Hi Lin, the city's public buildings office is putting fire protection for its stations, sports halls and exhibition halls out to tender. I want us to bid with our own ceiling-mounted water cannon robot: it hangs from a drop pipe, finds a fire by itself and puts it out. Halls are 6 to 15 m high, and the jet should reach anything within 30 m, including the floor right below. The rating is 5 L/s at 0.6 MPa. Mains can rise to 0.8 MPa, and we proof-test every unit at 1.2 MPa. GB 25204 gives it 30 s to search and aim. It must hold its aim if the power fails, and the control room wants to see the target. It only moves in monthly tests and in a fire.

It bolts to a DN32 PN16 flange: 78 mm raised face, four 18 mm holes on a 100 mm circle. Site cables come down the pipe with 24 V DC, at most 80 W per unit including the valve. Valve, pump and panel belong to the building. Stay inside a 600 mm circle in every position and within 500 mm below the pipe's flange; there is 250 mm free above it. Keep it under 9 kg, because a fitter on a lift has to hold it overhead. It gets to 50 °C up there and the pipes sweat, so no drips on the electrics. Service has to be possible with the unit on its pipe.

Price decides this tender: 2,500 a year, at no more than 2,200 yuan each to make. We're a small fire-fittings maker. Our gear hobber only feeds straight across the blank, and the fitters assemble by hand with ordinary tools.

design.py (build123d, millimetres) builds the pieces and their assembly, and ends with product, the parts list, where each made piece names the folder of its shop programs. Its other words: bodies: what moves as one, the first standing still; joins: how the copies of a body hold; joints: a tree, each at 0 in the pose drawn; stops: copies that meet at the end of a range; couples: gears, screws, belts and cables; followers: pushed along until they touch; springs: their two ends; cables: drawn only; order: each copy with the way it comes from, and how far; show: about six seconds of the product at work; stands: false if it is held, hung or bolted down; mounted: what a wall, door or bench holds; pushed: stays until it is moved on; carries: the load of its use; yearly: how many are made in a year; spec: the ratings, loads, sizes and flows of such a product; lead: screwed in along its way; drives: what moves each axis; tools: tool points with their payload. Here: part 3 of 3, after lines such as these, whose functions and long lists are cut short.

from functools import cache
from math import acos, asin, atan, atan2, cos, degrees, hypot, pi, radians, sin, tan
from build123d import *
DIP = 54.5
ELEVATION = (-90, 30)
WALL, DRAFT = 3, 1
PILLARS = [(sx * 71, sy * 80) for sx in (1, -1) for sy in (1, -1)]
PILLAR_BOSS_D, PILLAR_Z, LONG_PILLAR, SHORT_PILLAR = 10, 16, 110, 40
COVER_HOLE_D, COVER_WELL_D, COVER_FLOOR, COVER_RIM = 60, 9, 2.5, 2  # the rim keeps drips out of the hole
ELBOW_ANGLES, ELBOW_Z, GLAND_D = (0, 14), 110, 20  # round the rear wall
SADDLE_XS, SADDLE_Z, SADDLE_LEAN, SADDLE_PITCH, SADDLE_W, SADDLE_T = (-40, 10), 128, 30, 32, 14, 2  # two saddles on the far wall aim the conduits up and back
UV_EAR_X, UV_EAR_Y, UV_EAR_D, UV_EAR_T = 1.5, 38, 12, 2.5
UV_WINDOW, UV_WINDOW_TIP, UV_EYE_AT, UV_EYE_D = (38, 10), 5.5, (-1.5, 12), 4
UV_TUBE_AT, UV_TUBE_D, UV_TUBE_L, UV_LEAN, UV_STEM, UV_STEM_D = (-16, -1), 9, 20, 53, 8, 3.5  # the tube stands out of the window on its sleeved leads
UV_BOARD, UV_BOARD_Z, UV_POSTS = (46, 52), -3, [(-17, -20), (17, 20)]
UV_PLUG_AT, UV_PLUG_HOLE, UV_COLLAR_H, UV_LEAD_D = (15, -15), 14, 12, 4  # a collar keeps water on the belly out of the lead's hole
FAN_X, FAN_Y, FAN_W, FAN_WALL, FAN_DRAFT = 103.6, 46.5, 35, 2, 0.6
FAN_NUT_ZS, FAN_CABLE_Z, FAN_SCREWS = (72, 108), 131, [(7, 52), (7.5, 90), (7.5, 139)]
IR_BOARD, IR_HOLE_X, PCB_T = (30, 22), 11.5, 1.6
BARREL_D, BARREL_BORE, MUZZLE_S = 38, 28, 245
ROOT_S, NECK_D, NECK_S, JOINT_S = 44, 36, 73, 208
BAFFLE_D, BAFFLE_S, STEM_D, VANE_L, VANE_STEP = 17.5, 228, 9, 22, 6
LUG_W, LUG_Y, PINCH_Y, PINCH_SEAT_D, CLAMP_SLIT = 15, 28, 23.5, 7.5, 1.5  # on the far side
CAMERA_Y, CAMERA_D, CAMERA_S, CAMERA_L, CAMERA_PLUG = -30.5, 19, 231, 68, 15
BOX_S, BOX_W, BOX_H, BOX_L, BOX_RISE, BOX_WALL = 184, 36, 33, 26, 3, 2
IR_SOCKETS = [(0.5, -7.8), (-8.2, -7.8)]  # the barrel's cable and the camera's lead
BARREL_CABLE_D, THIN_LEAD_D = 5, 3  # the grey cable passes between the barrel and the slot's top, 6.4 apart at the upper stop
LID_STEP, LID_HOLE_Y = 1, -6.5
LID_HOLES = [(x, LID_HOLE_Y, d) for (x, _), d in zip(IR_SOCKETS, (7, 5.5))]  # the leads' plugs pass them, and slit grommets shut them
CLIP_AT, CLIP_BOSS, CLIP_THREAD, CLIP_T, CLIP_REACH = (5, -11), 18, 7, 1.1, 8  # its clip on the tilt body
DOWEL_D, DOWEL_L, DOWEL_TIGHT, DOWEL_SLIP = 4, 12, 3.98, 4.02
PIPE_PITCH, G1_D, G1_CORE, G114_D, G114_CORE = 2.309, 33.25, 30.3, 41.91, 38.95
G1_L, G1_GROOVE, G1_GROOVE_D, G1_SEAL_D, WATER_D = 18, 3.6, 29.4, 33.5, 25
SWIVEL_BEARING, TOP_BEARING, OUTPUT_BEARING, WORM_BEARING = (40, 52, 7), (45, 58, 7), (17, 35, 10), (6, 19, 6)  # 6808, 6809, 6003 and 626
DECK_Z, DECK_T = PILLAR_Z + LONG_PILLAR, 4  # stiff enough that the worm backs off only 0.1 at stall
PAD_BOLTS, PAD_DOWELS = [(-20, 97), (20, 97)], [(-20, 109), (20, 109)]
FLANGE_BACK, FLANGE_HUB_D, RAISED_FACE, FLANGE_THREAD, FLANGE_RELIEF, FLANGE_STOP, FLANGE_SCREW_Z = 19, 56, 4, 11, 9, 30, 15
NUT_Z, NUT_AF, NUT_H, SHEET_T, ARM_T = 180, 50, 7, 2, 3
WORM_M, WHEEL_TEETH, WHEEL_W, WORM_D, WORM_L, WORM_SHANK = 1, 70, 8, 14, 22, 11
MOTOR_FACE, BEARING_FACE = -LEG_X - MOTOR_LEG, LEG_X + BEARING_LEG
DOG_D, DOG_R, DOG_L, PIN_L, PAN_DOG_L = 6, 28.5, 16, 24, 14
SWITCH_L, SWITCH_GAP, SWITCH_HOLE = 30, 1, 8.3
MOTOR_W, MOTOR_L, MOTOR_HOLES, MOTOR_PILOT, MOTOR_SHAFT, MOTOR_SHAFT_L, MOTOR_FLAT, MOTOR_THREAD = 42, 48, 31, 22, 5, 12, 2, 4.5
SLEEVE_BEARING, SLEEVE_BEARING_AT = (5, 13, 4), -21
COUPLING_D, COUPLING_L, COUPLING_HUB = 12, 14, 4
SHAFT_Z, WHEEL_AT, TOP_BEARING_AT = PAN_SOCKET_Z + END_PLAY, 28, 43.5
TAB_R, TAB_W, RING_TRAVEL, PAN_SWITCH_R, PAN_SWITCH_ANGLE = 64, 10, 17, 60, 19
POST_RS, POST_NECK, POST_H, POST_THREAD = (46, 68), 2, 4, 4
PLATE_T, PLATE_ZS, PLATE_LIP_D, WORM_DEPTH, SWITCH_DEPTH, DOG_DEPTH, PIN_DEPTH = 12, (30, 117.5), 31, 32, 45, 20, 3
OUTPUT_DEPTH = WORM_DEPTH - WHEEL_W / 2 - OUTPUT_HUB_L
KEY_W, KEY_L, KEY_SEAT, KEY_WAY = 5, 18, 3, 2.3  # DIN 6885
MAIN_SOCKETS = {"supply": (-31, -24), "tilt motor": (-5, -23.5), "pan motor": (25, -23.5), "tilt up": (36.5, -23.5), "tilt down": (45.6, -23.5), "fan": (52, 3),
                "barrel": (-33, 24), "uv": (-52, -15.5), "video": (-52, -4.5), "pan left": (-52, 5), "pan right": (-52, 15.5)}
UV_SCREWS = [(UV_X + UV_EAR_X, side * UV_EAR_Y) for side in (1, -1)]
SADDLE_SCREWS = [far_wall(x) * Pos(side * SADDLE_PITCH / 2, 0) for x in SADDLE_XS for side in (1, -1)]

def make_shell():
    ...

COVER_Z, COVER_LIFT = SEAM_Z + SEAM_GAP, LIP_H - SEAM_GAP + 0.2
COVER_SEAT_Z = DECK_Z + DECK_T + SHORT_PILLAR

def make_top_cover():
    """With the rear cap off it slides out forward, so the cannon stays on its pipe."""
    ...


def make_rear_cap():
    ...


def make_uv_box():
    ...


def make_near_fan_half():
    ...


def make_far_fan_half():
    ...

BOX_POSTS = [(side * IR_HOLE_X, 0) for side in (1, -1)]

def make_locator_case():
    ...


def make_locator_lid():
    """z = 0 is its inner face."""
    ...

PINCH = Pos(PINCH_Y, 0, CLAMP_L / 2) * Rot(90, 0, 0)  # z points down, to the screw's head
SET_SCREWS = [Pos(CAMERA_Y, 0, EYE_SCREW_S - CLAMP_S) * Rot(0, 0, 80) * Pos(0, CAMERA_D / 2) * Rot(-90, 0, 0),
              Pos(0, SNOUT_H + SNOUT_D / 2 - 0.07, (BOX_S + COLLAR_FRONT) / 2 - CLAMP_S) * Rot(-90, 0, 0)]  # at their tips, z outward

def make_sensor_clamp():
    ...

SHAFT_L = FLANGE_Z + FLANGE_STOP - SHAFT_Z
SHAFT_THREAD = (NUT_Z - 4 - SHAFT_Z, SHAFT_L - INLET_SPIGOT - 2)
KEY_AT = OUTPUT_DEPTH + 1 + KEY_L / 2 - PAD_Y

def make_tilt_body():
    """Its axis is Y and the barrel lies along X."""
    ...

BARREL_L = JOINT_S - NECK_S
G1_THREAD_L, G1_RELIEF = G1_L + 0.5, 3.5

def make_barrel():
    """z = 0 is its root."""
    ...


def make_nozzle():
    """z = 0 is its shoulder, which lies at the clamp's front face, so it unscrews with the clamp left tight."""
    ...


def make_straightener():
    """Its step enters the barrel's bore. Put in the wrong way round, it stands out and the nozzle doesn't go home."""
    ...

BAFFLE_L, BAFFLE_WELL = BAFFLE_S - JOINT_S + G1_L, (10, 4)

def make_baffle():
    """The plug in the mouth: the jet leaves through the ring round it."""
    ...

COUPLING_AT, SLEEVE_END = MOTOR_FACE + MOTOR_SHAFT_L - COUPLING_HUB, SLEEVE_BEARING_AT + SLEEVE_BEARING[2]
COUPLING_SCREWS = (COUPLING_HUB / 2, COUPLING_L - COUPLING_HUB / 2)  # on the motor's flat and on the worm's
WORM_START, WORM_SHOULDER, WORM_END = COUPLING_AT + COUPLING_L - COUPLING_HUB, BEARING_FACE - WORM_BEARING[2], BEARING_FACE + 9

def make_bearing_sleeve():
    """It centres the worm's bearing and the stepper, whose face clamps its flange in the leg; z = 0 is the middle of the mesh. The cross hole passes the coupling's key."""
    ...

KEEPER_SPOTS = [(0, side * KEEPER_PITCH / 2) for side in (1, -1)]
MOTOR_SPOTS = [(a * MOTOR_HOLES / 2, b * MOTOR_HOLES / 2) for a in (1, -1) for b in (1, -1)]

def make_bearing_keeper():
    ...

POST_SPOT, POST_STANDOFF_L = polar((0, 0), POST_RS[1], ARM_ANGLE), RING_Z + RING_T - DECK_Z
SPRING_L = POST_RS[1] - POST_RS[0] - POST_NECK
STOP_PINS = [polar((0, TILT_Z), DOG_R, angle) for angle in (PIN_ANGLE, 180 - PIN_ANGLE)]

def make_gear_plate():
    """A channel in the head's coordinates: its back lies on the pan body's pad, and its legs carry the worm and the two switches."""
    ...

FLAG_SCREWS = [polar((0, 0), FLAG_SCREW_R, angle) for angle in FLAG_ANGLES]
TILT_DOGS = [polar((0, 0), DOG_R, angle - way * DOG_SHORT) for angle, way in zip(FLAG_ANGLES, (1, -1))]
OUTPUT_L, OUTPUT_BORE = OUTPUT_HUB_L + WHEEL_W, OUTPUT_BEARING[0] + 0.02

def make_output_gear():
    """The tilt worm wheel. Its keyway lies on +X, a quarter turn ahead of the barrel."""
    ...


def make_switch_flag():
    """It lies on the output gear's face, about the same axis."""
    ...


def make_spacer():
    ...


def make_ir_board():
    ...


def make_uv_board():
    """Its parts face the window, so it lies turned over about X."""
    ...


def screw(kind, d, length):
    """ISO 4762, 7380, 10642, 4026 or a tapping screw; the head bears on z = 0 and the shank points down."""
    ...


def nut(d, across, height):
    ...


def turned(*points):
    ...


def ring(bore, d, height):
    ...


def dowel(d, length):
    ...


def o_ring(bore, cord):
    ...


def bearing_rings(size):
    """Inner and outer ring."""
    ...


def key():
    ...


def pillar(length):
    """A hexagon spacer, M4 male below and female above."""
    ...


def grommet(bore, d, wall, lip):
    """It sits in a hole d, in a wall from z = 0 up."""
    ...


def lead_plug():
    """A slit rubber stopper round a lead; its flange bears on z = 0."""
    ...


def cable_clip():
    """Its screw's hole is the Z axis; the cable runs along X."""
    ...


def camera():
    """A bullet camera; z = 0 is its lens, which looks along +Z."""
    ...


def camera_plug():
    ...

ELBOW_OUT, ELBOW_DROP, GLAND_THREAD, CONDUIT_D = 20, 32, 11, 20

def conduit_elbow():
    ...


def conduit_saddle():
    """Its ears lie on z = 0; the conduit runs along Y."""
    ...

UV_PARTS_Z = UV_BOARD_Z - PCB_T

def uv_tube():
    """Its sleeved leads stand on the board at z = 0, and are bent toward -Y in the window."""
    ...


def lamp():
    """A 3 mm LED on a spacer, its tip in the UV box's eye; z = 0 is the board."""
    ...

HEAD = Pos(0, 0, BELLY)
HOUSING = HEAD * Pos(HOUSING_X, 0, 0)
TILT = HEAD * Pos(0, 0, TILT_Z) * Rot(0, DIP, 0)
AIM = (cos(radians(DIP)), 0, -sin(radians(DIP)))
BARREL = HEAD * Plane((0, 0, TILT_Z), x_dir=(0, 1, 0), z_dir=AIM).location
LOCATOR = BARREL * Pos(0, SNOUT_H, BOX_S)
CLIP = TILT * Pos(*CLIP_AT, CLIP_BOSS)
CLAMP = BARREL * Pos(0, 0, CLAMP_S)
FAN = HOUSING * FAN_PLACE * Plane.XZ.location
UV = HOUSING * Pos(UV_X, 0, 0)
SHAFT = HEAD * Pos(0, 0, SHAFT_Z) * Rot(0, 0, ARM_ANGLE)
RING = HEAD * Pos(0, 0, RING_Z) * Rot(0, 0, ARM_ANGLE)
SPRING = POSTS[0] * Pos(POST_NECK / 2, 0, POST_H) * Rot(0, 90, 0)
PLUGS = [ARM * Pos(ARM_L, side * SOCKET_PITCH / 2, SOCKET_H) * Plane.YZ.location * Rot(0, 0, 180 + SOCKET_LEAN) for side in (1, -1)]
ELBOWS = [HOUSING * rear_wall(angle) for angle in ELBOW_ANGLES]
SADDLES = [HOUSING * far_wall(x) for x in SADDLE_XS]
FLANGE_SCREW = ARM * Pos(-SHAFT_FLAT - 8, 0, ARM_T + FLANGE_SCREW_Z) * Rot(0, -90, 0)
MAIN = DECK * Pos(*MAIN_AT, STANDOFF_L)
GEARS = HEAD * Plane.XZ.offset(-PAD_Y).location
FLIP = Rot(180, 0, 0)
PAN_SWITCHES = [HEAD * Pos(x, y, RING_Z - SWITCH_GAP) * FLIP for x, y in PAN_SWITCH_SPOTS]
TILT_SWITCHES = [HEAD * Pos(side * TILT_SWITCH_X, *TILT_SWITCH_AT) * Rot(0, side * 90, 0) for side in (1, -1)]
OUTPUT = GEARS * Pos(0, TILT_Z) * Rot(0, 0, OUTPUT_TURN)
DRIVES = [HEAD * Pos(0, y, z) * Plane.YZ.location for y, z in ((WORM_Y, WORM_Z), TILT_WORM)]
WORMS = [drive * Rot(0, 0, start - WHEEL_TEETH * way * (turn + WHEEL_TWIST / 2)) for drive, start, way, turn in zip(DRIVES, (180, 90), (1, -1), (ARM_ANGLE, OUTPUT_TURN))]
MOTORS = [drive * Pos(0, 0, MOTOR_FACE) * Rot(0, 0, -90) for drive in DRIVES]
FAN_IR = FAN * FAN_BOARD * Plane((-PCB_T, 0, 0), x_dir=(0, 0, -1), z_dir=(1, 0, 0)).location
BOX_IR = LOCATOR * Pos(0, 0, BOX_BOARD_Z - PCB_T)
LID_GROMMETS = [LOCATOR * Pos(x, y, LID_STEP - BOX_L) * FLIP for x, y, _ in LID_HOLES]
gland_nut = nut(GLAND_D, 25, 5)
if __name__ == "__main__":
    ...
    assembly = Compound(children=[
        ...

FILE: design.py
        *[place * Pos(MOTOR_FLAT + 3, 0, COUPLING_AT + z) * Rot(0, 90, 0) * screw("set", 3, 3) for place in WORMS for z in COUPLING_SCREWS],  # Set screw
        *[place * make_bearing_sleeve() for place in WORMS],  # Bearing sleeve
        *[place * Pos(0, 0, SLEEVE_BEARING_AT) * bearing_rings(SLEEVE_BEARING)[0] for place in WORMS],  # Floating bearing inner
        *[place * Pos(0, 0, SLEEVE_BEARING_AT) * bearing_rings(SLEEVE_BEARING)[1] for place in DRIVES],  # Floating bearing outer
        *[place * Pos(0, 0, WORM_SHOULDER) * bearing_rings(WORM_BEARING)[0] for place in WORMS],  # Worm bearing inner
        *[place * Pos(0, 0, WORM_SHOULDER) * bearing_rings(WORM_BEARING)[1] for place in DRIVES],  # Worm bearing outer
        *[place * Pos(0, 0, BEARING_FACE) * nut(6, 10, 7) for place in WORMS],  # Worm nut
        *[place * Pos(0, 0, BEARING_FACE) * make_bearing_keeper() for place in DRIVES],  # Bearing keeper
        *[place * Pos(x, y, BEARING_FACE + SHEET_T) * screw("cap", 3, 8) for place in DRIVES for x, y in KEEPER_SPOTS],  # Keeper screw

        HEAD * make_gear_plate(),  # Gear plate-1
        *[GEARS * Pos(x, y, PLATE_T) * screw("cap", 6, 22) for x, y in PAD_BOLTS],  # Plate screw
        *[GEARS * Pos(x, y, -DOWEL_L / 2) * dowel(DOWEL_D, DOWEL_L) for x, y in PAD_DOWELS],  # Dowel
        *[GEARS * Pos(x, y, PIN_DEPTH) * dowel(DOG_D, PIN_L) for x, y in STOP_PINS],  # Stop pin
        OUTPUT * bearing_rings(OUTPUT_BEARING)[0],  # Output bearing inner-1
        OUTPUT * bearing_rings(OUTPUT_BEARING)[1],  # Output bearing outer-1
        OUTPUT * Pos(0, 0, OUTPUT_BEARING[2]) * make_spacer(),  # Spacer-1
        TILT * Pos(0, -KEY_AT, OUTPUT_BEARING[0] / 2 - KEY_SEAT) * key(),  # Key-1
        OUTPUT * Pos(0, 0, OUTPUT_DEPTH) * make_output_gear(),  # Output gear-1
        *[OUTPUT * Pos(x, y, DOG_DEPTH) * dowel(DOG_D, DOG_L) for x, y in TILT_DOGS],  # Dog
        OUTPUT * Pos(0, 0, OUTPUT_DEPTH + OUTPUT_L) * make_switch_flag(),  # Switch flag-1
        *[OUTPUT * Pos(x, y, OUTPUT_DEPTH + OUTPUT_L + SHEET_T) * screw("cap", 3, 8) for x, y in FLAG_SCREWS],  # Flag screw
        OUTPUT * Pos(0, 0, OUTPUT_DEPTH + OUTPUT_L) * ring(6.6, 22, 2),  # End washer-1
        OUTPUT * Pos(0, 0, OUTPUT_DEPTH + OUTPUT_L + 2) * screw("cap", 6, 14),  # End screw-1

        HOUSING * make_shell(),  # Shell-1
        HOUSING * make_top_cover(),  # Top cover-1
        HOUSING * make_rear_cap(),  # Rear cap-1
        *[HOUSING * Pos(x, y, PILLAR_Z) * turned((2, -8), (2.5, -8), (2.5, 0), (2, 0)) for x, y in PILLARS],  # Pillar insert
        *[HOUSING * Pos(x, y, PILLAR_Z) * pillar(LONG_PILLAR) for x, y in PILLARS],  # Long pillar
        *[HOUSING * Pos(x, y, DECK_Z + DECK_T) * pillar(SHORT_PILLAR) for x, y in PILLARS],  # Short pillar
        *[HOUSING * Pos(x, y, COVER_SEAT_Z + COVER_FLOOR) * screw("button", 4, 10) for x, y in PILLARS],  # Top screw
        *[place * conduit_elbow() for place in ELBOWS],  # Conduit elbow
        *[place * Pos(0, 0, -WALL - 5.37) * Rot(0, 0, 90) * gland_nut for place in ELBOWS],  # Gland nut
        *[place * conduit_saddle() for place in SADDLES],  # Conduit saddle
        *[HOUSING * place * Pos(0, 0, SADDLE_T) * screw("button", 3, 8) for place in SADDLE_SCREWS],  # Saddle screw
        *[HOUSING * place * Pos(0, 0, -WALL - 0.25) * FLIP * nut(3, 5.5, 2.4) for place in SADDLE_SCREWS],  # Saddle nut
        UV * make_uv_box(),  # UV box-1
        *[HOUSING * Pos(x, y) * FLIP * turned((1.5, -6), (2, -6), (2, 0), (1.5, 0)) for x, y in UV_SCREWS],  # Ear insert
        *[HOUSING * Pos(x, y, -UV_EAR_T) * FLIP * screw("button", 3, 8) for x, y in UV_SCREWS],  # Ear screw
        UV * Pos(0, 0, UV_BOARD_Z) * FLIP * make_uv_board(),  # UV board-1
        *[UV * Pos(x, y, UV_BOARD_Z) * screw("tapping", 2.2, 6.5) for x, y in UV_POSTS],  # Board screw
        UV * Pos(*UV_TUBE_AT, UV_PARTS_Z) * FLIP * uv_tube(),  # UV tube-1
        UV * Pos(*UV_EYE_AT, UV_PARTS_Z) * FLIP * lamp(),  # Alarm lamp-1
        UV * Pos(*UV_PLUG_AT, UV_COLLAR_H) * lead_plug(),  # Lead stopper-1
        FAN * make_near_fan_half(),  # Near fan half-1
        FAN * make_far_fan_half(),  # Far fan half-1
        *[place * make_ir_board() for place in (FAN_IR, BOX_IR)],  # IR board
        *[FAN * Pos(x, y, -FAN_WALL) * FLIP * screw("tapping", 2.2, 9.5) for x, y in FAN_SCREWS],  # Half screw
        *[FAN * Pos(FAN_WALL + 0.05, y) * Rot(0, 90, 0) * nut(3, 5.5, 2.4) for y in FAN_NUT_ZS],  # Fan nut
        *[FAN * Pos(-WALL, y) * Rot(0, -90, 0) * screw("cap", 3, 8) for y in FAN_NUT_ZS],  # Fan screw

        TILT * make_tilt_body(),  # Tilt body-1
        CLIP * cable_clip(),  # Cable clip-1
        CLIP * Pos(0, 0, 2 * CLIP_T) * screw("cap", 3, 8),  # Clip screw-1
        *[BARREL * Pos(0, 0, s) * o_ring(29, 2.5) for s in (NECK_S + G1_GROOVE / 2, JOINT_S - G1_GROOVE / 2)],  # Barrel seal
        BARREL * Pos(0, 0, NECK_S) * make_barrel(),  # Barrel-1
        BARREL * Pos(0, 0, JOINT_S) * make_nozzle(),  # Nozzle-1
        BARREL * Pos(0, 0, JOINT_S - G1_L - VANE_L) * make_straightener(),  # Straightener-1
        BARREL * Pos(0, 0, JOINT_S - G1_L) * make_baffle(),  # Baffle-1
        BARREL * Pos(0, 0, BAFFLE_S - BAFFLE_WELL[1]) * screw("cap", 4, 65),  # Baffle screw-1
        BARREL * Pos(0, 0, JOINT_S - G1_L - VANE_L) * FLIP * nut(4, 7, 5),  # Baffle nut-1
        CLAMP * make_sensor_clamp(),  # Sensor clamp-1
        CLAMP * PINCH * Pos(0, 0, LUG_W / 2 - 1) * screw("cap", 4, 14),  # Pinch screw-1
        CLAMP * SET_SCREWS[0] * Pos(0, 0, 3) * screw("set", 3, 3),  # Set screw-5

        CLAMP * SET_SCREWS[1] * Pos(0, 0, 6) * screw("set", 3, 6),  # Collar screw-1
        BARREL * Pos(CAMERA_Y, 0, CAMERA_S) * camera(),  # Camera-1
        BARREL * Pos(CAMERA_Y, 0, CAMERA_S - CAMERA_L) * camera_plug(),  # Camera plug-1
        LOCATOR * make_locator_case(),  # Locator case-1
        LOCATOR * Pos(0, 0, -BOX_L) * make_locator_lid(),  # Locator lid-1
        *[LOCATOR * Pos(x, y, -BOX_L - BOX_WALL) * FLIP * screw("tapping", 2.2, 22) for x, y in BOX_POSTS],  # Lid screw
        LID_GROMMETS[0] * grommet(BARREL_CABLE_D, LID_HOLES[0][2], BOX_WALL + LID_STEP, 1),  # Cable grommet-1
        LID_GROMMETS[1] * grommet(THIN_LEAD_D, LID_HOLES[1][2], BOX_WALL + LID_STEP, 1),  # Lead grommet-1
    ])


# ---------------------------------------------------------------- product

def at(place, x=0, y=0, z=0):
    return [round(v, 3) for v in (place * Pos(x, y, z)).position]


def along(place, x=0, y=0, z=1):
    return [round(v, 5) for v in ((place * Pos(x, y, z)).position - place.position).normalized()]


def copies(name, first, last):
    return [f"{name}-{k}" for k in range(first, last + 1)]


def made(folder, material, finish, *threads):
    return {"folder": folder, "material": material, "finish": finish, **({"threads": list(threads)} if threads else {})}


def thread(male, d, pitch, start, end):
    return {"male": male, "d": d, "pitch": pitch, "from": list(start), "to": list(end)}


def put(names, way=None, travel=40):
    return {"put": [names] if isinstance(names, str) else names, **({"from": list(way), "travel": travel} if way else {})}


def group(name, *steps):
    return {"group": name, "steps": list(steps)}


def worm_bearing(k):
    """The steps that put that drive's bearing into its leg."""
    return [put([f"Worm bearing inner-{k}", f"Worm bearing outer-{k}"], AHEAD, 20), put(f"Bearing keeper-{k}", AHEAD, 20), put(copies("Keeper screw", 2 * k - 1, 2 * k), AHEAD, 20)]


def worm(k):
    """That drive's worm with its floating bearing and its coupling."""
    return group(f"worm {k}", put(f"Worm-{k}"), put([f"Floating bearing inner-{k}", f"Floating bearing outer-{k}"], BEHIND, 15), put(f"Coupling-{k}", BEHIND, 10),
                 put(f"Set screw-{2 * k}", along(WORMS[k - 1], 1, 0, 0), 14))


def motor(k):
    """The steps that lock that drive's worm in its bearings and couple the stepper to it."""
    return [put(f"Bearing sleeve-{k}", BEHIND), put(f"Worm nut-{k}", AHEAD, 20), put([f"Stepper-{k}", f"Stepper rotor-{k}"], BEHIND), put(copies("Motor screw", 4 * k - 3, 4 * k), AHEAD, 105),
            put(f"Set screw-{2 * k - 1}", along(WORMS[k - 1], 1, 0, 0), 14)]


ABOVE, BELOW, AHEAD, BEHIND, NEAR, FAR = (0, 0, 1), (0, 0, -1), (1, 0, 0), (-1, 0, 0), (0, -1, 0), (0, 1, 0)
BREECH = [-v for v in AIM]
WHITE, STEEL, RUBBER = "#dcdde0 plastic", "stainless steel", "black rubber"
STEPPER = "NEMA 17 stepper motor 42 x 48, 0.59 N m, 2 A, 1.4 ohm, 24 V, shaft 5 x 12 with a flat"
CAMERA = "bullet camera 19 x 68, 5 V 0.5 W, with its plug"
CLINCHED = copies("Bracket nut", 1, 2) + copies("Standoff", 1, 6) + ["Post standoff-1"]


def cable(d, finish, start, *rest):
    """Start and end are (body, point, direction); between them (body, point), where the cable runs on smoothly."""
    stations = [start, *rest]
    through = []
    for before, (body, point, *way), after in zip([start] + stations, stations, stations[1:] + stations[-1:]):
        way = way or [((Vector(point) - Vector(before[1])).normalized() + (Vector(after[1]) - Vector(point)).normalized()).normalized()]
        through.append([body, point, [round(v, 3) for v in way[0]]])
    return {"d": d, "finish": finish, "through": through}


def via(body, place, *points):
    return [(body, at(place, *point)) for point in points]


def end(body, place, point, way):
    return body, at(place, *point), along(place, *way)


def plugged(name):
    """Straight down into that socket of the main board."""
    return [end("head", MAIN, (*MAIN_SOCKETS[name], PCB_T + z), BELOW) for z in (10, 0)]


def motor_plug(k):
    return end("head", MOTORS[k], (0, MOTOR_W / 2 + 5, 5 - MOTOR_L), FAR)


# Each conduit's way. From elbow to saddle, 350 and 290 long, it hangs in a loop that turns with the head.
# From saddle to socket, 480 long, it stands in an arch that takes up the whole pan, 80 clear of the barrel's reach.
# It swivels in the socket's sleeve, and wants 200 free over the flange's face
LOOPS = [([(-144, 6, 34), (-155, 34, 8), (-152, 73, 4), (-126, 110, 24), (-79, 130, 33), (-52, 131, 53), (-39, 125, 85)],
          [(-84, 136, 185), (-109, 171, 239), (-122, 196, 301), (-122, 178, 365), (-110, 118, 390), (-101, 60, 359)]),
         ([(-123, 69, 38), (-104, 92, 15), (-71, 114, 11), (-40, 122, 21), (1, 120, 55), (12, 121, 88)],
          [(-28, 143, 185), (-42, 187, 237), (-52, 220, 296), (-65, 210, 361), (-80, 152, 389), (-88, 93, 359)])]


def loop(k):
    """From the socket on the inlet through the saddle to the elbow on the head."""
    hanging, arched = LOOPS[k]
    mouth = (0, -ELBOW_DROP, ELBOW_OUT)
    return [end("inlet", PLUGS[k], mouth, NEAR), *via("inlet", HEAD, *arched[:2:-1]), *via("head", HEAD, *arched[2::-1]),
            *[end("head", SADDLES[k], (0, way * SADDLE_W / 2, CONDUIT_D / 2), NEAR) for way in (1, -1)], *via("head", HEAD, *hanging[::-1]), end("head", ELBOWS[k], mouth, FAR)]


def harness(k):
    """Through that conduit and its elbow into the housing."""
    return loop(k) + [end("head", ELBOWS[k], (0, y, z), way) for y, z, way in ((-12, ELBOW_OUT, FAR), (0, ELBOW_OUT - 12, BELOW), (0, -GLAND_THREAD, BELOW))]


def switch_lead(place):
    return end("head", place, (0, 0, SWITCH_L), ABOVE)


def lid_lead(k):
    """From that socket of the vertical locator's board out through its grommet."""
    return [end("barrel", BOX_IR, (*IR_SOCKETS[k], 0), BELOW), *[end("barrel", LID_GROMMETS[k], (0, 0, z), ABOVE) for z in (-1, BOX_WALL + LID_STEP + 1)]]


# The electrics
# 24 V watch rail: from the zone panel through the first conduit, 0.3 A, fuse F1. It feeds the 5 V converter and the four limit switches.
# 24 V drive rail: the same supply through fuse F2 (4 A, slow), then looped through the panel's stop button by the first conduit, 2.5 A. It feeds the stepper drivers and the valve,
#   so the stop button cuts the motors and shuts the valve. The controller reads this rail: after a stop it keeps the valve shut until the panel resets it, and homes again.
#   With both axes hot and at their rating it gives 59 W: windings 27, bridges 5, shaft work 19, valve 8. With the watch rail the panel supplies 2.8 A, on cores of 0.75 mm2.
# 5 V rail: from the converter on the main board, 0.5 A. It feeds the controller, the RS485 line driver, both IR boards, the camera and the UV board.
# 3.3 V: from a regulator on each IR board, under 1 mA, for its sensor and its amplifier's reference only.
# 320 V: from the step-up stage on the UV board, held by a Zener diode, under 1 mA, for the UV tube only.
# Pan and tilt steppers: two DRV8874 each, 2 A peak a phase, by four-core leads. An axis at rest has no current: its worm holds the aim.
# Limit switches: two an axis, normally closed, by three-core leads to pulled-up inputs, so a broken lead reads as tripped. They sense across 1 and are never touched.
#   A pan switch trips only when the stop ring's tab comes onto it, at 181 degrees on its own side; the spring draws the tab off it again by 178.
#   A tilt switch trips 9 degrees before its end of the range. That edge is the axis's reference, and the steps beyond it are counted.
# Fan locator: by its own lead to an analogue input, on a JST ZH plug that fits none of the limit switches' 24 V sockets. Vertical locator and camera: by the grey cable along the barrel.
# UV board: its pulses and the alarm lamp by a four-core lead. Valve (fuse F3), alarm (fuse F4) and RS485 leave by the first conduit, the video by the second.
# Both harnesses come made up with their socket, conduit and elbow. The fourth pole of the address switch terminates the line, on the last cannon only.
CABLES = [
    *[cable(CONDUIT_D, RUBBER, *loop(k)) for k in (0, 1)],
    cable(6, RUBBER, *harness(0), *via("head", HEAD, (-83, 0, 124), (-80, 10, 156), (-63, 34, 171)), *plugged("supply")),
    cable(6, RUBBER, *harness(1), *via("head", HEAD, (-82, 44, 120), (-85, 41, 163), (-73, 59, 170)), *plugged("video")),
    cable(4, RUBBER, motor_plug(0), *via("head", HEAD, (-76, 4, 157), (-52, 22, 162), (-28, 36, 166), (2, 46, 166)), *plugged("pan motor")),
    cable(4, RUBBER, motor_plug(1), *via("head", HEAD, (-86, 0, 102), (-83, 18, 125), (-72, 22, 156), (-36, 40, 166)), *plugged("tilt motor")),
    cable(3, RUBBER, switch_lead(PAN_SWITCHES[0]), *via("head", HEAD, (-70, 5, 98), (-78, 20, 125), (-76, 32, 159), (-64, 70, 168)), *plugged("pan left")),
    cable(3, RUBBER, switch_lead(PAN_SWITCHES[1]), *via("head", HEAD, (-66, 39, 98), (-76, 54, 126), (-77, 62, 152), (-70, 78, 162)), *plugged("pan right")),
    cable(3, RUBBER, switch_lead(TILT_SWITCHES[0]), *via("head", HEAD, (76, -61, 69), (68, -50, 110), (58, -30, 134), (50, 0, 142), (44, 24, 156), (33, 41, 162)), *plugged("tilt up")),
    cable(3, RUBBER, switch_lead(TILT_SWITCHES[1]), *via("head", HEAD, (-80, -46, 58), (-88, 0, 80), (-88, 20, 126), (-78, 30, 162), (-26, 60, 171), (22, 54, 166)), *plugged("tilt down")),
    cable(THIN_LEAD_D, RUBBER, end("head", FAN_IR, (*IR_SOCKETS[0], 0), BELOW), end("head", FAN, (1, FAN_CABLE_Z, 0), BEHIND),
          *via("head", HEAD, (80, 47, 136), (66, 55, 152), (51, 68, 160)), *plugged("fan")),
    cable(UV_LEAD_D, RUBBER, *[end("head", UV, (*UV_PLUG_AT, z), ABOVE) for z in (UV_BOARD_Z, UV_COLLAR_H + 2)], *via("head", HEAD, (-64, 4, 50), (-82, 24, 90), (-86, 25, 126), (-82, 34, 153), (-71, 50, 162)),
          *plugged("uv")),
    cable(BARREL_CABLE_D, "#55585c rubber", *lid_lead(0), *via("barrel", BARREL, (0, 22, 122), (-2, 22, 60)),
          *[end("barrel", CLIP, (x, CLIP_REACH, BARREL_CABLE_D / 2 + CLIP_T), BEHIND) for x in (8, -4)],
          *via("head", HEAD, (1, -6, 79), (-22, -7, 75), (-52, 8, 78), (-75, 21, 100), (-81, 25, 127), (-74, 36, 156), (-51, 78, 168)), *plugged("barrel")),
    cable(THIN_LEAD_D, RUBBER, *lid_lead(1), *via("barrel", BARREL, (-15, 21, 140), (-25, 7, 135)), end("barrel", BARREL, (CAMERA_Y, 0, CAMERA_S - CAMERA_L - CAMERA_PLUG), ABOVE)),
]

product = {
    "name": "Ceiling-mounted fire water cannon",
    "yearly": 2500,
    "stands": False,
    "mounted": ["Inlet flange-1"],
    "pieces": {
        "Inlet flange": made("inlet_flange", "stainless steel 304", STEEL, thread(False, G114_D, PIPE_PITCH, (0, 0, 0), (0, 0, FLANGE_THREAD))),
        "Wheel shaft": made("wheel_shaft", "phosphor bronze", "bronze", thread(True, G114_D, PIPE_PITCH, (0, 0, SHAFT_THREAD[1]), (0, 0, SHAFT_THREAD[0]))),
        "Connector arm": made("connector_arm", "stainless steel 304", STEEL),
        "Pan body": made("pan_body", "aluminium A356", "#45474a anodised aluminium"),
        "Wheel housing": made("wheel_housing", "aluminium A380", "aluminium"),
        "Stop ring": made("stop_ring", "stainless steel 430", STEEL),
        "Centring spring": made("centring_spring", "stainless steel 304", STEEL),
        "Deck": made("deck", "aluminium 5052-H32", "aluminium"),
        "Worm bracket": made("worm_bracket", "aluminium 6063-T6", "aluminium"),
        "Worm": made("worm", "stainless steel 420", STEEL),
        "Bearing sleeve": made("bearing_sleeve", "aluminium 6061-T6", "aluminium"),
        "Bearing keeper": made("bearing_keeper", "stainless steel 304", STEEL),
        "Gear plate": made("gear_plate", "aluminium 6063-T6", "aluminium"),
        "Output gear": made("output_gear", "phosphor bronze", "bronze"),
        "Switch flag": made("switch_flag", "stainless steel 430", STEEL),
        "Spacer": made("spacer", "brass C360", "brass"),
        "Tilt body": made("tilt_body", "brass CC754S", "brass", thread(True, G1_D, PIPE_PITCH, (NECK_S + G1_L, 0, 0), (NECK_S + G1_GROOVE, 0, 0))),
        "Barrel": made("barrel", "brass C360", "brass", thread(False, G1_D, PIPE_PITCH, (0, 0, G1_GROOVE), (0, 0, G1_THREAD_L)),
                       thread(False, G1_D, PIPE_PITCH, (0, 0, BARREL_L - G1_GROOVE), (0, 0, BARREL_L - G1_THREAD_L))),
        "Nozzle": made("nozzle", "brass C360", "brass", thread(True, G1_D, PIPE_PITCH, (0, 0, -G1_L), (0, 0, -G1_GROOVE))),
        "Straightener": made("straightener", "acetal (POM)", "black plastic"),
        "Baffle": made("baffle", "acetal (POM)", "#7a2f3c plastic"),
        "Sensor clamp": made("sensor_clamp", "aluminium A380", "#6e3634 paint"),
        "Locator case": made("locator_case", "ABS V0", WHITE),
        "Locator lid": made("locator_lid", "ABS V0", WHITE),
        "Near fan half": made("near_fan_half", "ABS V0", WHITE),
        "Far fan half": made("far_fan_half", "ABS V0", WHITE),
        "UV box": made("uv_box", "ABS V0", WHITE),
        "Shell": made("shell", "ABS V0", WHITE),
        "Top cover": made("top_cover", "ABS V0", WHITE),
        "Rear cap": made("rear_cap", "ABS V0", WHITE),
        "Main board": made("main_board", "FR4", "green plastic"),
        "IR board": made("ir_board", "FR4", "black plastic"),
        "UV board": made("uv_board", "FR4", "black plastic"),

        "Stepper": {"bought": STEPPER, "finish": "black paint", "material": "steel", "grams": 300, "threads": [thread(False, 3, 0.5, (x, y, 0), (x, y, -MOTOR_THREAD)) for x, y in MOTOR_SPOTS]},
        "Stepper rotor": {"bought": STEPPER, "finish": "steel", "material": "steel", "grams": 90},
        "Coupling": {"bought": "Oldham coupling 12 x 14, bores 5 and 5, 1 N m, for M3 set screws", "finish": "aluminium", "material": "aluminium", "grams": 3,
                     "threads": [thread(False, 3, 0.5, (COUPLING_D / 2, 0, z), (MOTOR_SHAFT / 2, 0, z)) for z in COUPLING_SCREWS]},
        "Spring post": {"bought": "anchor post M3 for tension springs", "finish": STEEL, "material": "stainless steel 304", "grams": 0.7,
                        "threads": [thread(True, 3, 0.5, (0, 0, 0), (0, 0, -POST_THREAD))]},
        "Limit switch": {"bought": "inductive limit switch M8 x 1 x 30, senses 2 mm, NPN normally closed, 24 V 10 mA, IP67", "finish": "chrome", "material": "brass", "grams": 10,
                         "threads": [thread(True, 8, 1, (0, 0, 0), (0, 0, SWITCH_L - 3))]},
        "Camera": {"bought": CAMERA, "finish": "#23262b paint", "material": "aluminium", "grams": 35},
        "Camera plug": {"bought": CAMERA, "finish": "chrome", "material": "brass", "grams": 10},
        "UV tube": {"bought": "UV flame sensor tube, 325 V, 9 x 20, on sleeved leads", "finish": "clear", "material": "glass", "grams": 1.5},
        "Alarm lamp": {"bought": "red LED 3 mm, 2 V 20 mA, on a spacer", "finish": "#3a1214 plastic", "material": "acrylic", "grams": 0.3},
        # The base connectors: the site's cables plug into their mouths
        "Harness plug": {"bought": "keyed circular panel socket M20 with an angled swivel sleeve for conduit at its back, 8 poles, 24 V 5 A, IP65", "finish": "black plastic", "material": "PA6", "grams": 28,
                         "threads": [thread(True, GLAND_D, 1.5, (0, 0, 0), (0, 0, -GLAND_THREAD))]},
        "Video plug": {"bought": "keyed circular panel socket M20 with an angled swivel sleeve for conduit at its back, 2 poles, for video, IP65", "finish": "black plastic", "material": "PA6", "grams": 28,
                       "threads": [thread(True, GLAND_D, 1.5, (0, 0, 0), (0, 0, -GLAND_THREAD))]},
        "Conduit elbow": {"bought": "conduit gland M20 x 1.5, 90 degree elbow", "finish": "black plastic", "material": "PA6", "grams": 18,
                          "threads": [thread(True, GLAND_D, 1.5, (0, 0, 0), (0, 0, -GLAND_THREAD))]},
        "Conduit saddle": {"bought": "two-hole saddle for 20 mm conduit, with a rib that locks in the corrugation", "finish": "black plastic", "material": "PA6", "grams": 2},
        "Gland nut": {"bought": "gland lock nut M20 x 1.5", "finish": "black plastic", "material": "PA6", "grams": 2, "threads": [thread(False, GLAND_D, 1.5, (0, 0, 0), (0, 0, 5))]},
        "Lock nut": {"bought": "pipe back nut G1 1/4, 50 across flats", "finish": STEEL, "material": "stainless steel 304", "grams": 52,
                     "threads": [thread(False, G114_D, PIPE_PITCH, (0, 0, 0), (0, 0, NUT_H))]},
        **{name: {"bought": f"hexagon spacer M4 x {length}, male and female", "finish": "aluminium", "material": "aluminium", "grams": round(length * 0.11),
                  "threads": [thread(True, 4, 0.7, (0, 0, 0), (0, 0, -8)), thread(False, 4, 0.7, (0, 0, length), (0, 0, length - 12))]}
           for name, length in (("Long pillar", LONG_PILLAR), ("Short pillar", SHORT_PILLAR))},
        **{f"{name} bearing {part}": {"bought": f"sealed stainless ball bearing {code}-2RS, {size[0]} x {size[1]} x {size[2]}", "finish": STEEL, "material": "stainless steel 420", "grams": grams}
           for name, code, size, masses in (("Swivel", 6808, SWIVEL_BEARING, (14, 19)), ("Top", 6809, TOP_BEARING, (17, 23))) for part, grams in zip(("inner", "outer"), masses)},
        "Grommet": {"bought": "cable grommet 16 x 20 for a 4 mm panel", "finish": RUBBER, "material": "rubber NBR", "grams": 1},
        **{name: {"bought": size, "finish": RUBBER, "material": "rubber NBR", "grams": grams} for name, size, grams in (
            ("Cable grommet", "slit cable grommet 5 x 7 for a 3 mm panel", 0.2), ("Lead grommet", "slit cable grommet 3 x 5.5 for a 3 mm panel", 0.1),
            ("Lead stopper", "slit sealing insert 4 x 14", 1.3))},
        "End washer": {"bought": "washer ISO 7094 M6, 6.6 x 22 x 2", "finish": STEEL, "material": "stainless steel 304", "grams": 5.4},
        "Cable clip": {"bought": "P-clip for a 5 mm cable, 8 wide", "finish": "black plastic", "material": "PA6", "grams": 0.4},
        "Key": {"bought": "parallel key DIN 6885 A 5 x 5 x 18", "finish": "steel", "material": "steel C45", "grams": 3.3},
        **{name: {"bought": size, "finish": RUBBER, "material": "rubber NBR"} for name, size in (("Swivel seal", "ORING 31x3"), ("Inlet seal", "ORING 34.5x2"), ("Barrel seal", "ORING 29x2.5"))},
        **{name: {"bought": size, "finish": STEEL, "material": "stainless steel 304"} for name, size in {
            "Set screw": "ISO4026 M3x3", "Collar screw": "ISO4026 M3x6", "Flange screw": "ISO4026 M5x8", "Deck screw": "ISO4762 M4x18", "Short screw": "ISO4762 M3x8",
            "Bracket screw": "ISO7380 M5x50", "Motor screw": "ISO4762 M3x10", "Keeper screw": "ISO4762 M3x8", "Plate screw": "ISO4762 M6x22", "End screw": "ISO4762 M6x14",
            "Top screw": "ISO7380 M4x10", "Ear screw": "ISO7380 M3x8", "Fan screw": "ISO4762 M3x8", "Clip screw": "ISO4762 M3x8", "Baffle screw": "ISO4762 M4x65", "Pinch screw": "ISO4762 M4x14",
            "Board screw": "TAPPING 2.2x6.5", "Half screw": "TAPPING 2.2x9.5", "Lid screw": "TAPPING 2.2x22", "Worm nut": "ISO7040 M6", "Baffle nut": "ISO10511 M4",
            "Flag screw": "ISO4762 M3x8", "Saddle screw": "ISO7380 M3x8", "Saddle nut": "ISO4032 M3", "Post standoff": f"STANDOFF M3x{POST_STANDOFF_L}",
            "Fan nut": "ISO4032 M3", "Switch nut": "ISO4035 M8x1", "Bracket nut": "CLINCH M5", "Standoff": "STANDOFF M3x10"}.items()},
        **{name: {"bought": f"hardened dowel pin ISO 8734 6 x {length}", "finish": "steel", "material": "bearing steel 100Cr6", "grams": round(0.22 * length, 1)}
           for name, length in (("Dog", DOG_L), ("Stop pin", PIN_L), ("Pan dog", PAN_DOG_L))},
        "Dowel": {"bought": "ISO2338 4x12"},
        "Pillar insert": {"bought": "INSERT M4x8"},
        "Ear insert": {"bought": "INSERT M3x6"},
        "Worm bearing inner": {"bought": "BEARING 626"},
        "Worm bearing outer": {"bought": "BEARING 626"},
        "Floating bearing inner": {"bought": "BEARING 695"},
        "Floating bearing outer": {"bought": "BEARING 695"},
        "Output bearing inner": {"bought": "BEARING 6003"},
        "Output bearing outer": {"bought": "BEARING 6003"},
    },
    "bodies": {
        "inlet": ["Inlet flange-1", "Flange screw-1", "Wheel shaft-1", "Inlet seal-1", "Lock nut-1", "Connector arm-1", "Harness plug-1", "Video plug-1", *copies("Gland nut", 1, 2), "Pan dog-1",
                  "Swivel seal-1", "Swivel bearing inner-1", "Top bearing inner-1"],
        "head": ["Pan body-1", *copies("Swivel bearing outer", 1, 2), "Top bearing outer-1", "Wheel housing-1", "Deck-1", *copies("Deck screw", 1, 4), *CLINCHED,
                 "Grommet-1", "Main board-1", *copies("Short screw", 1, 6), "Worm bracket-1", *copies("Bracket screw", 1, 2), *copies("Stepper", 1, 2), *copies("Motor screw", 1, 8),
                 *copies("Worm bearing outer", 1, 2), *copies("Bearing keeper", 1, 2), *copies("Keeper screw", 1, 4), *copies("Limit switch", 1, 4), *copies("Switch nut", 1, 6),
                 *copies("Bearing sleeve", 1, 2), *copies("Floating bearing outer", 1, 2), "Spring post-2", "Centring spring-1",
                 *copies("Conduit saddle", 1, 2), *copies("Saddle screw", 1, 4), *copies("Saddle nut", 1, 4),
                 "Gear plate-1", *copies("Plate screw", 1, 2), *copies("Dowel", 1, 2), *copies("Stop pin", 1, 2), "Output bearing outer-1",
                 "Shell-1", "Top cover-1", "Rear cap-1", *copies("Pillar insert", 1, 4), *copies("Long pillar", 1, 4), *copies("Short pillar", 1, 4),
                 *copies("Top screw", 1, 4), *copies("Conduit elbow", 1, 2), *copies("Gland nut", 3, 4), "UV box-1", *copies("Ear insert", 1, 2), *copies("Ear screw", 1, 2), "UV board-1",
                 *copies("Board screw", 1, 2), "UV tube-1", "Alarm lamp-1", "Lead stopper-1", "Near fan half-1", "Far fan half-1", "IR board-1", *copies("Half screw", 1, 3),
                 *copies("Fan nut", 1, 2), *copies("Fan screw", 1, 2)],
        "barrel": ["Tilt body-1", "Cable clip-1", "Clip screw-1", "Swivel seal-2", "Swivel bearing inner-2", "Output gear-1", *copies("Dog", 1, 2), "Key-1", "Spacer-1", "Output bearing inner-1",
                   "End washer-1", "End screw-1", *copies("Barrel seal", 1, 2), "Barrel-1", "Nozzle-1", "Straightener-1", "Baffle-1", "Baffle screw-1", "Baffle nut-1", "Sensor clamp-1",
                   "Pinch screw-1", "Set screw-5", "Collar screw-1", "Camera-1", "Camera plug-1", "Locator case-1", "Locator lid-1", "IR board-2", *copies("Lid screw", 1, 2),
                   "Cable grommet-1", "Lead grommet-1", "Switch flag-1", *copies("Flag screw", 1, 2)],
        **{name: [f"{piece}-{k}" for piece in ("Worm", "Stepper rotor", "Coupling", "Worm bearing inner", "Floating bearing inner", "Worm nut")] + copies("Set screw", 2 * k - 1, 2 * k)
           for k, name in enumerate(("pan worm", "tilt worm"), 1)},
        "stop ring": ["Stop ring-1", "Spring post-1"],
    },
    "joins": [
        ["Sensor clamp-1", "Barrel-1", "clamp"], ["UV tube-1", "UV board-1", "solder"], ["Alarm lamp-1", "UV board-1", "solder"],
        *[[f"Floating bearing inner-{k}", f"Worm-{k}", "press"] for k in (1, 2)],
        *[[name, seat, "press"] for names, seat in ((["Pan dog-1", "Swivel bearing inner-1", "Top bearing inner-1"], "Wheel shaft-1"), (["Swivel bearing inner-2"], "Tilt body-1"),
                                                    (copies("Dog", 1, 2), "Output gear-1"), (copies("Dowel", 1, 2), "Pan body-1"),
                                                    (copies("Stop pin", 1, 2) + ["Output bearing outer-1"], "Gear plate-1"), (CLINCHED, "Deck-1"),
                                                    (copies("Pillar insert", 1, 4) + copies("Ear insert", 1, 2) + ["Lead stopper-1"], "Shell-1")) for name in names],
    ],
    "joints": [
        {"name": "pan", "type": "hinge", "on": "inlet", "moves": "head", "at": at(SHAFT, z=WHEEL_AT), "axis": ABOVE, "range": [-180, 180]},
        {"name": "tilt", "type": "hinge", "on": "head", "moves": "barrel", "at": at(TILT), "axis": NEAR, "range": [DIP + angle for angle in ELEVATION]},
        *[{"name": name, "type": "hinge", "on": "head", "moves": name, "at": at(place), "axis": AHEAD} for name, place in zip(("pan worm", "tilt worm"), DRIVES)],
        {"name": "stop ring", "type": "hinge", "on": "head", "moves": "stop ring", "at": at(RING), "axis": ABOVE, "range": [-RING_TRAVEL, RING_TRAVEL]},
    ],
    "stops": [{"joint": "stop ring", "at": way * RING_TRAVEL, "between": ["Stop ring-1", "Wheel housing-1"]} for way in (1, -1)],
    "followers": [{"joint": "stop ring", "between": ["Stop ring-1", "Pan dog-1"], "pushed": True}],
    "springs": [{"copy": "Centring spring-1", "from": ["stop ring", at(SPRING)], "to": ["head", at(SPRING, z=SPRING_L)]}],
    "couples": [
        {"follows": "pan worm", "drive": "pan", "ratio": WHEEL_TEETH, "between": ["Worm-1", "Wheel shaft-1"]},
        {"follows": "tilt worm", "drive": "tilt", "ratio": WHEEL_TEETH, "between": ["Worm-2", "Output gear-1"]},
    ],
    # Either axis: 0.59 N m x 70 x 0.3 for the worm gives 12.4 at stall. At speed the steppers give 0.42 N m, so 8.8.
    "drives": [
        {"joint": "pan", "by": ["Stepper-1", "Stepper rotor-1"], "rated": 7, "peak": 12, "speed": 25, "brake": False},
        {"joint": "tilt", "by": ["Stepper-2", "Stepper rotor-2"], "rated": 8, "peak": 12, "speed": 20, "brake": False},
    ],
    "tools": [{"on": "Nozzle-1", "at": at(BARREL, z=MUZZLE_S), "payload_kg": 0.12}],  # the water that fills the barrel; the recoil is under "carries"
    "carries": [{"on": ["Nozzle-1"], "newtons": 350, "way": BREECH}],
    "cables": CABLES,
    # Seals, stop ring, worms and wheels go in greased. The flange's thread, the barrel's root, the set screws on metal, the spring's posts and the screws of the drives take thread locker; the nozzle takes none.
    # The saddles' screws and the collar's screw touch ABS, which anaerobic thread locker cracks: they take a cyanoacrylate thread locker made for plastics.
    # For service on the pipe, cap and cover slide off sideways. The shell then drops over the hanging barrel, once the short pillars and the sensor clamp are off.
    "order": [
        put("Pan body-1"),
        group("elbow", put("Tilt body-1"), put(["Swivel bearing inner-2", "Swivel bearing outer-2"], FAR), put("Swivel seal-2", FAR), put("Barrel seal-1", AIM),
              put("Cable clip-1", along(CLIP), 15), put("Clip screw-1", along(CLIP), 20)),
        put("@elbow", NEAR, 110), put(copies("Dowel", 1, 2), NEAR, 60),
        group("plate", put("Gear plate-1"), put(["Output bearing inner-1", "Output bearing outer-1"], FAR, 20), put(copies("Stop pin", 1, 2), NEAR, 60), *worm_bearing(2)),
        put("@plate", NEAR, 60), put(copies("Plate screw", 1, 2), NEAR, 70), put("Spacer-1", NEAR, 50), put("Key-1", along(TILT), 12),
        group("output", put("Output gear-1"), put(copies("Dog", 1, 2), NEAR), put("Switch flag-1", NEAR), put(copies("Flag screw", 1, 2), NEAR)),
        put("@output", NEAR, 60), put("End washer-1", NEAR), put("End screw-1", NEAR),
        worm(2), {**put("@worm 2", BEHIND, 105), "lead": round(pi * WORM_M, 5), "at": at(DRIVES[1])}, *motor(2),
        put("Limit switch-3", AHEAD), put("Switch nut-5", AHEAD), put("Limit switch-4", BEHIND), put("Switch nut-6", BEHIND),
        group("deck", put("Deck-1"), put(CLINCHED, BELOW, 20), put("Grommet-1", ABOVE, 10), put(copies("Limit switch", 1, 2), BELOW), put(copies("Switch nut", 1, 2), ABOVE, 20),
              put(copies("Switch nut", 3, 4), BELOW, 20)),
        put("@deck", ABOVE), put("Stop ring-1", ABOVE, 20),
        group("shaft", put("Wheel shaft-1"), put("Pan dog-1", ABOVE, 80), put(["Swivel bearing inner-1", "Swivel bearing outer-1"], BELOW), put("Swivel seal-1", BELOW),
              put(["Top bearing inner-1", "Top bearing outer-1"], ABOVE, 70), put("Inlet seal-1", ABOVE)),
        put("@shaft", ABOVE), put("Wheel housing-1", ABOVE, 100), put(copies("Deck screw", 1, 4), ABOVE, 110),
        put(copies("Spring post", 1, 2), ABOVE, 20), put("Centring spring-1", ABOVE, 20),
        worm(1), group("drive", put("Worm bracket-1"), *worm_bearing(1), put("@worm 1", BEHIND, 105), *motor(1)),
        put("@drive", NEAR, 80), put(copies("Bracket screw", 1, 2), ABOVE, 100),
        put("Main board-1", ABOVE, 90), put(copies("Short screw", 1, 6), ABOVE, 90),
        put("Lock nut-1", ABOVE, 50),
        group("arm", put("Connector arm-1"), put(["Harness plug-1", "Video plug-1"], along(PLUGS[0]), 20), put(copies("Gland nut", 1, 2), along(PLUGS[0], z=-1), 15)),
        put("@arm", ABOVE), put("Inlet flange-1", ABOVE, 50), put("Flange screw-1", along(FLANGE_SCREW), 50),
        group("fan", put("Near fan half-1"), put(["IR board-1", *copies("Fan nut", 1, 2)], FAR), put("Far fan half-1", FAR), put(copies("Half screw", 1, 3), FAR)),
        group("uv board", put("UV board-1"), put("Alarm lamp-1", BELOW, 20)),
        group("uv", put("UV box-1"), put("@uv board", ABOVE), put(copies("Board screw", 1, 2), ABOVE, 20), put("UV tube-1", BELOW, 20)),
        group("shell", put("Shell-1"), put(copies("Pillar insert", 1, 4), ABOVE, 160), put(copies("Ear insert", 1, 2), BELOW, 20), put("@fan", along(FAN, 1, 0, 0)),
              put(copies("Fan screw", 1, 2), along(FAN, -1, 0, 0), 30), put("@uv", BELOW), put(copies("Ear screw", 1, 2), BELOW), put("Lead stopper-1", ABOVE, 160),
              *[step for k, place in enumerate(ELBOWS) for step in (put(f"Conduit elbow-{k + 1}", along(place)), put(f"Gland nut-{k + 3}", along(place, z=-1), 12))],
              *[step for k, place in enumerate(SADDLES, 1) for step in (put(f"Conduit saddle-{k}", along(place)), put(copies("Saddle screw", 2 * k - 1, 2 * k), along(place)),
                                                                        put(copies("Saddle nut", 2 * k - 1, 2 * k), along(place, z=-1), 12))],
              put(copies("Long pillar", 1, 4), ABOVE, 160)),
        {"put": ["@shell"], "path": [[0, 0, -128], [10, 0, 0], [0, 0, -70]]},
        put(copies("Short pillar", 1, 4), ABOVE, 100),
        put("Barrel-1", AIM, 90),
        group("insert", put("Straightener-1"), put("Baffle-1", AIM), put("Baffle screw-1", AIM, 80), put("Baffle nut-1", BREECH, 20)), put("@insert", AIM, 60),
        group("nozzle", put("Nozzle-1"), put("Barrel seal-2", BREECH)), put("@nozzle", AIM, 60),
        group("lid", put("Locator lid-1"), put(["Cable grommet-1", "Lead grommet-1"], BREECH, 10)),
        group("locator", put("Locator case-1"), put("IR board-2", BREECH), put("@lid", BREECH), put(copies("Lid screw", 1, 2), BREECH)),
        group("sensors", put("Sensor clamp-1"), put("@locator", BREECH, 60), put(["Camera-1", "Camera plug-1"], AIM, 80),
              *[put(name, along(CLAMP * place), 15) for name, place in zip(("Set screw-5", "Collar screw-1"), SET_SCREWS)]),
        put("@sensors", AIM, 120), put("Pinch screw-1", along(CLAMP * PINCH)),
        {"put": ["Top cover-1"], "path": [[0, 0, COVER_LIFT], [250, 0, 0]]}, {"put": ["Rear cap-1"], "path": [[0, 0, COVER_LIFT], [-160, 0, 0]]}, put(copies("Top screw", 1, 4), ABOVE, 60),
    ],
    "show": [
        {"move": {"tilt": DIP + ELEVATION[0]}, "seconds": 1},
        {"move": {"pan": -70}, "seconds": 1.3},
        {"move": {"pan": 40}, "seconds": 1.4},
        {"move": {"tilt": DIP + ELEVATION[1]}, "seconds": 1.3},
        {"move": {"tilt": DIP - 25}, "seconds": 0.6},
        {"light": True, "move": {"pan": 25}, "seconds": 0.5},
        {"move": {"pan": 55}, "seconds": 0.6},
        {"move": {"pan": 0, "tilt": 0}, "seconds": 0.9},
    ],
    "spec": {
        "grams": 7000,
        "volts": 24, "watts": 67,
        "mates": [["Inlet flange-1", "PCD 100"]],
        "loads": [{"on": "Nozzle-1", "newtons": 350, "way": BREECH}, {"joint": "pan", "newton_metres": 7}, {"joint": "tilt", "newton_metres": 8},
                  *[{"in": name, "bar": 12} for name in ("Pan body-1", "Tilt body-1", "Barrel-1")]],
        # The valve is upstream. The ring round the baffle, 175 mm2 and 2.75 wide, passes 5 L/s at 0.6 MPa after the losses in the bends.
        "flows": [{"of": "water", "bar": 8, "in": at(SHAFT, z=SHAFT_L - 3), "out": at(BARREL, z=BAFFLE_S + 6), "bore": 2.5}],
    },
}
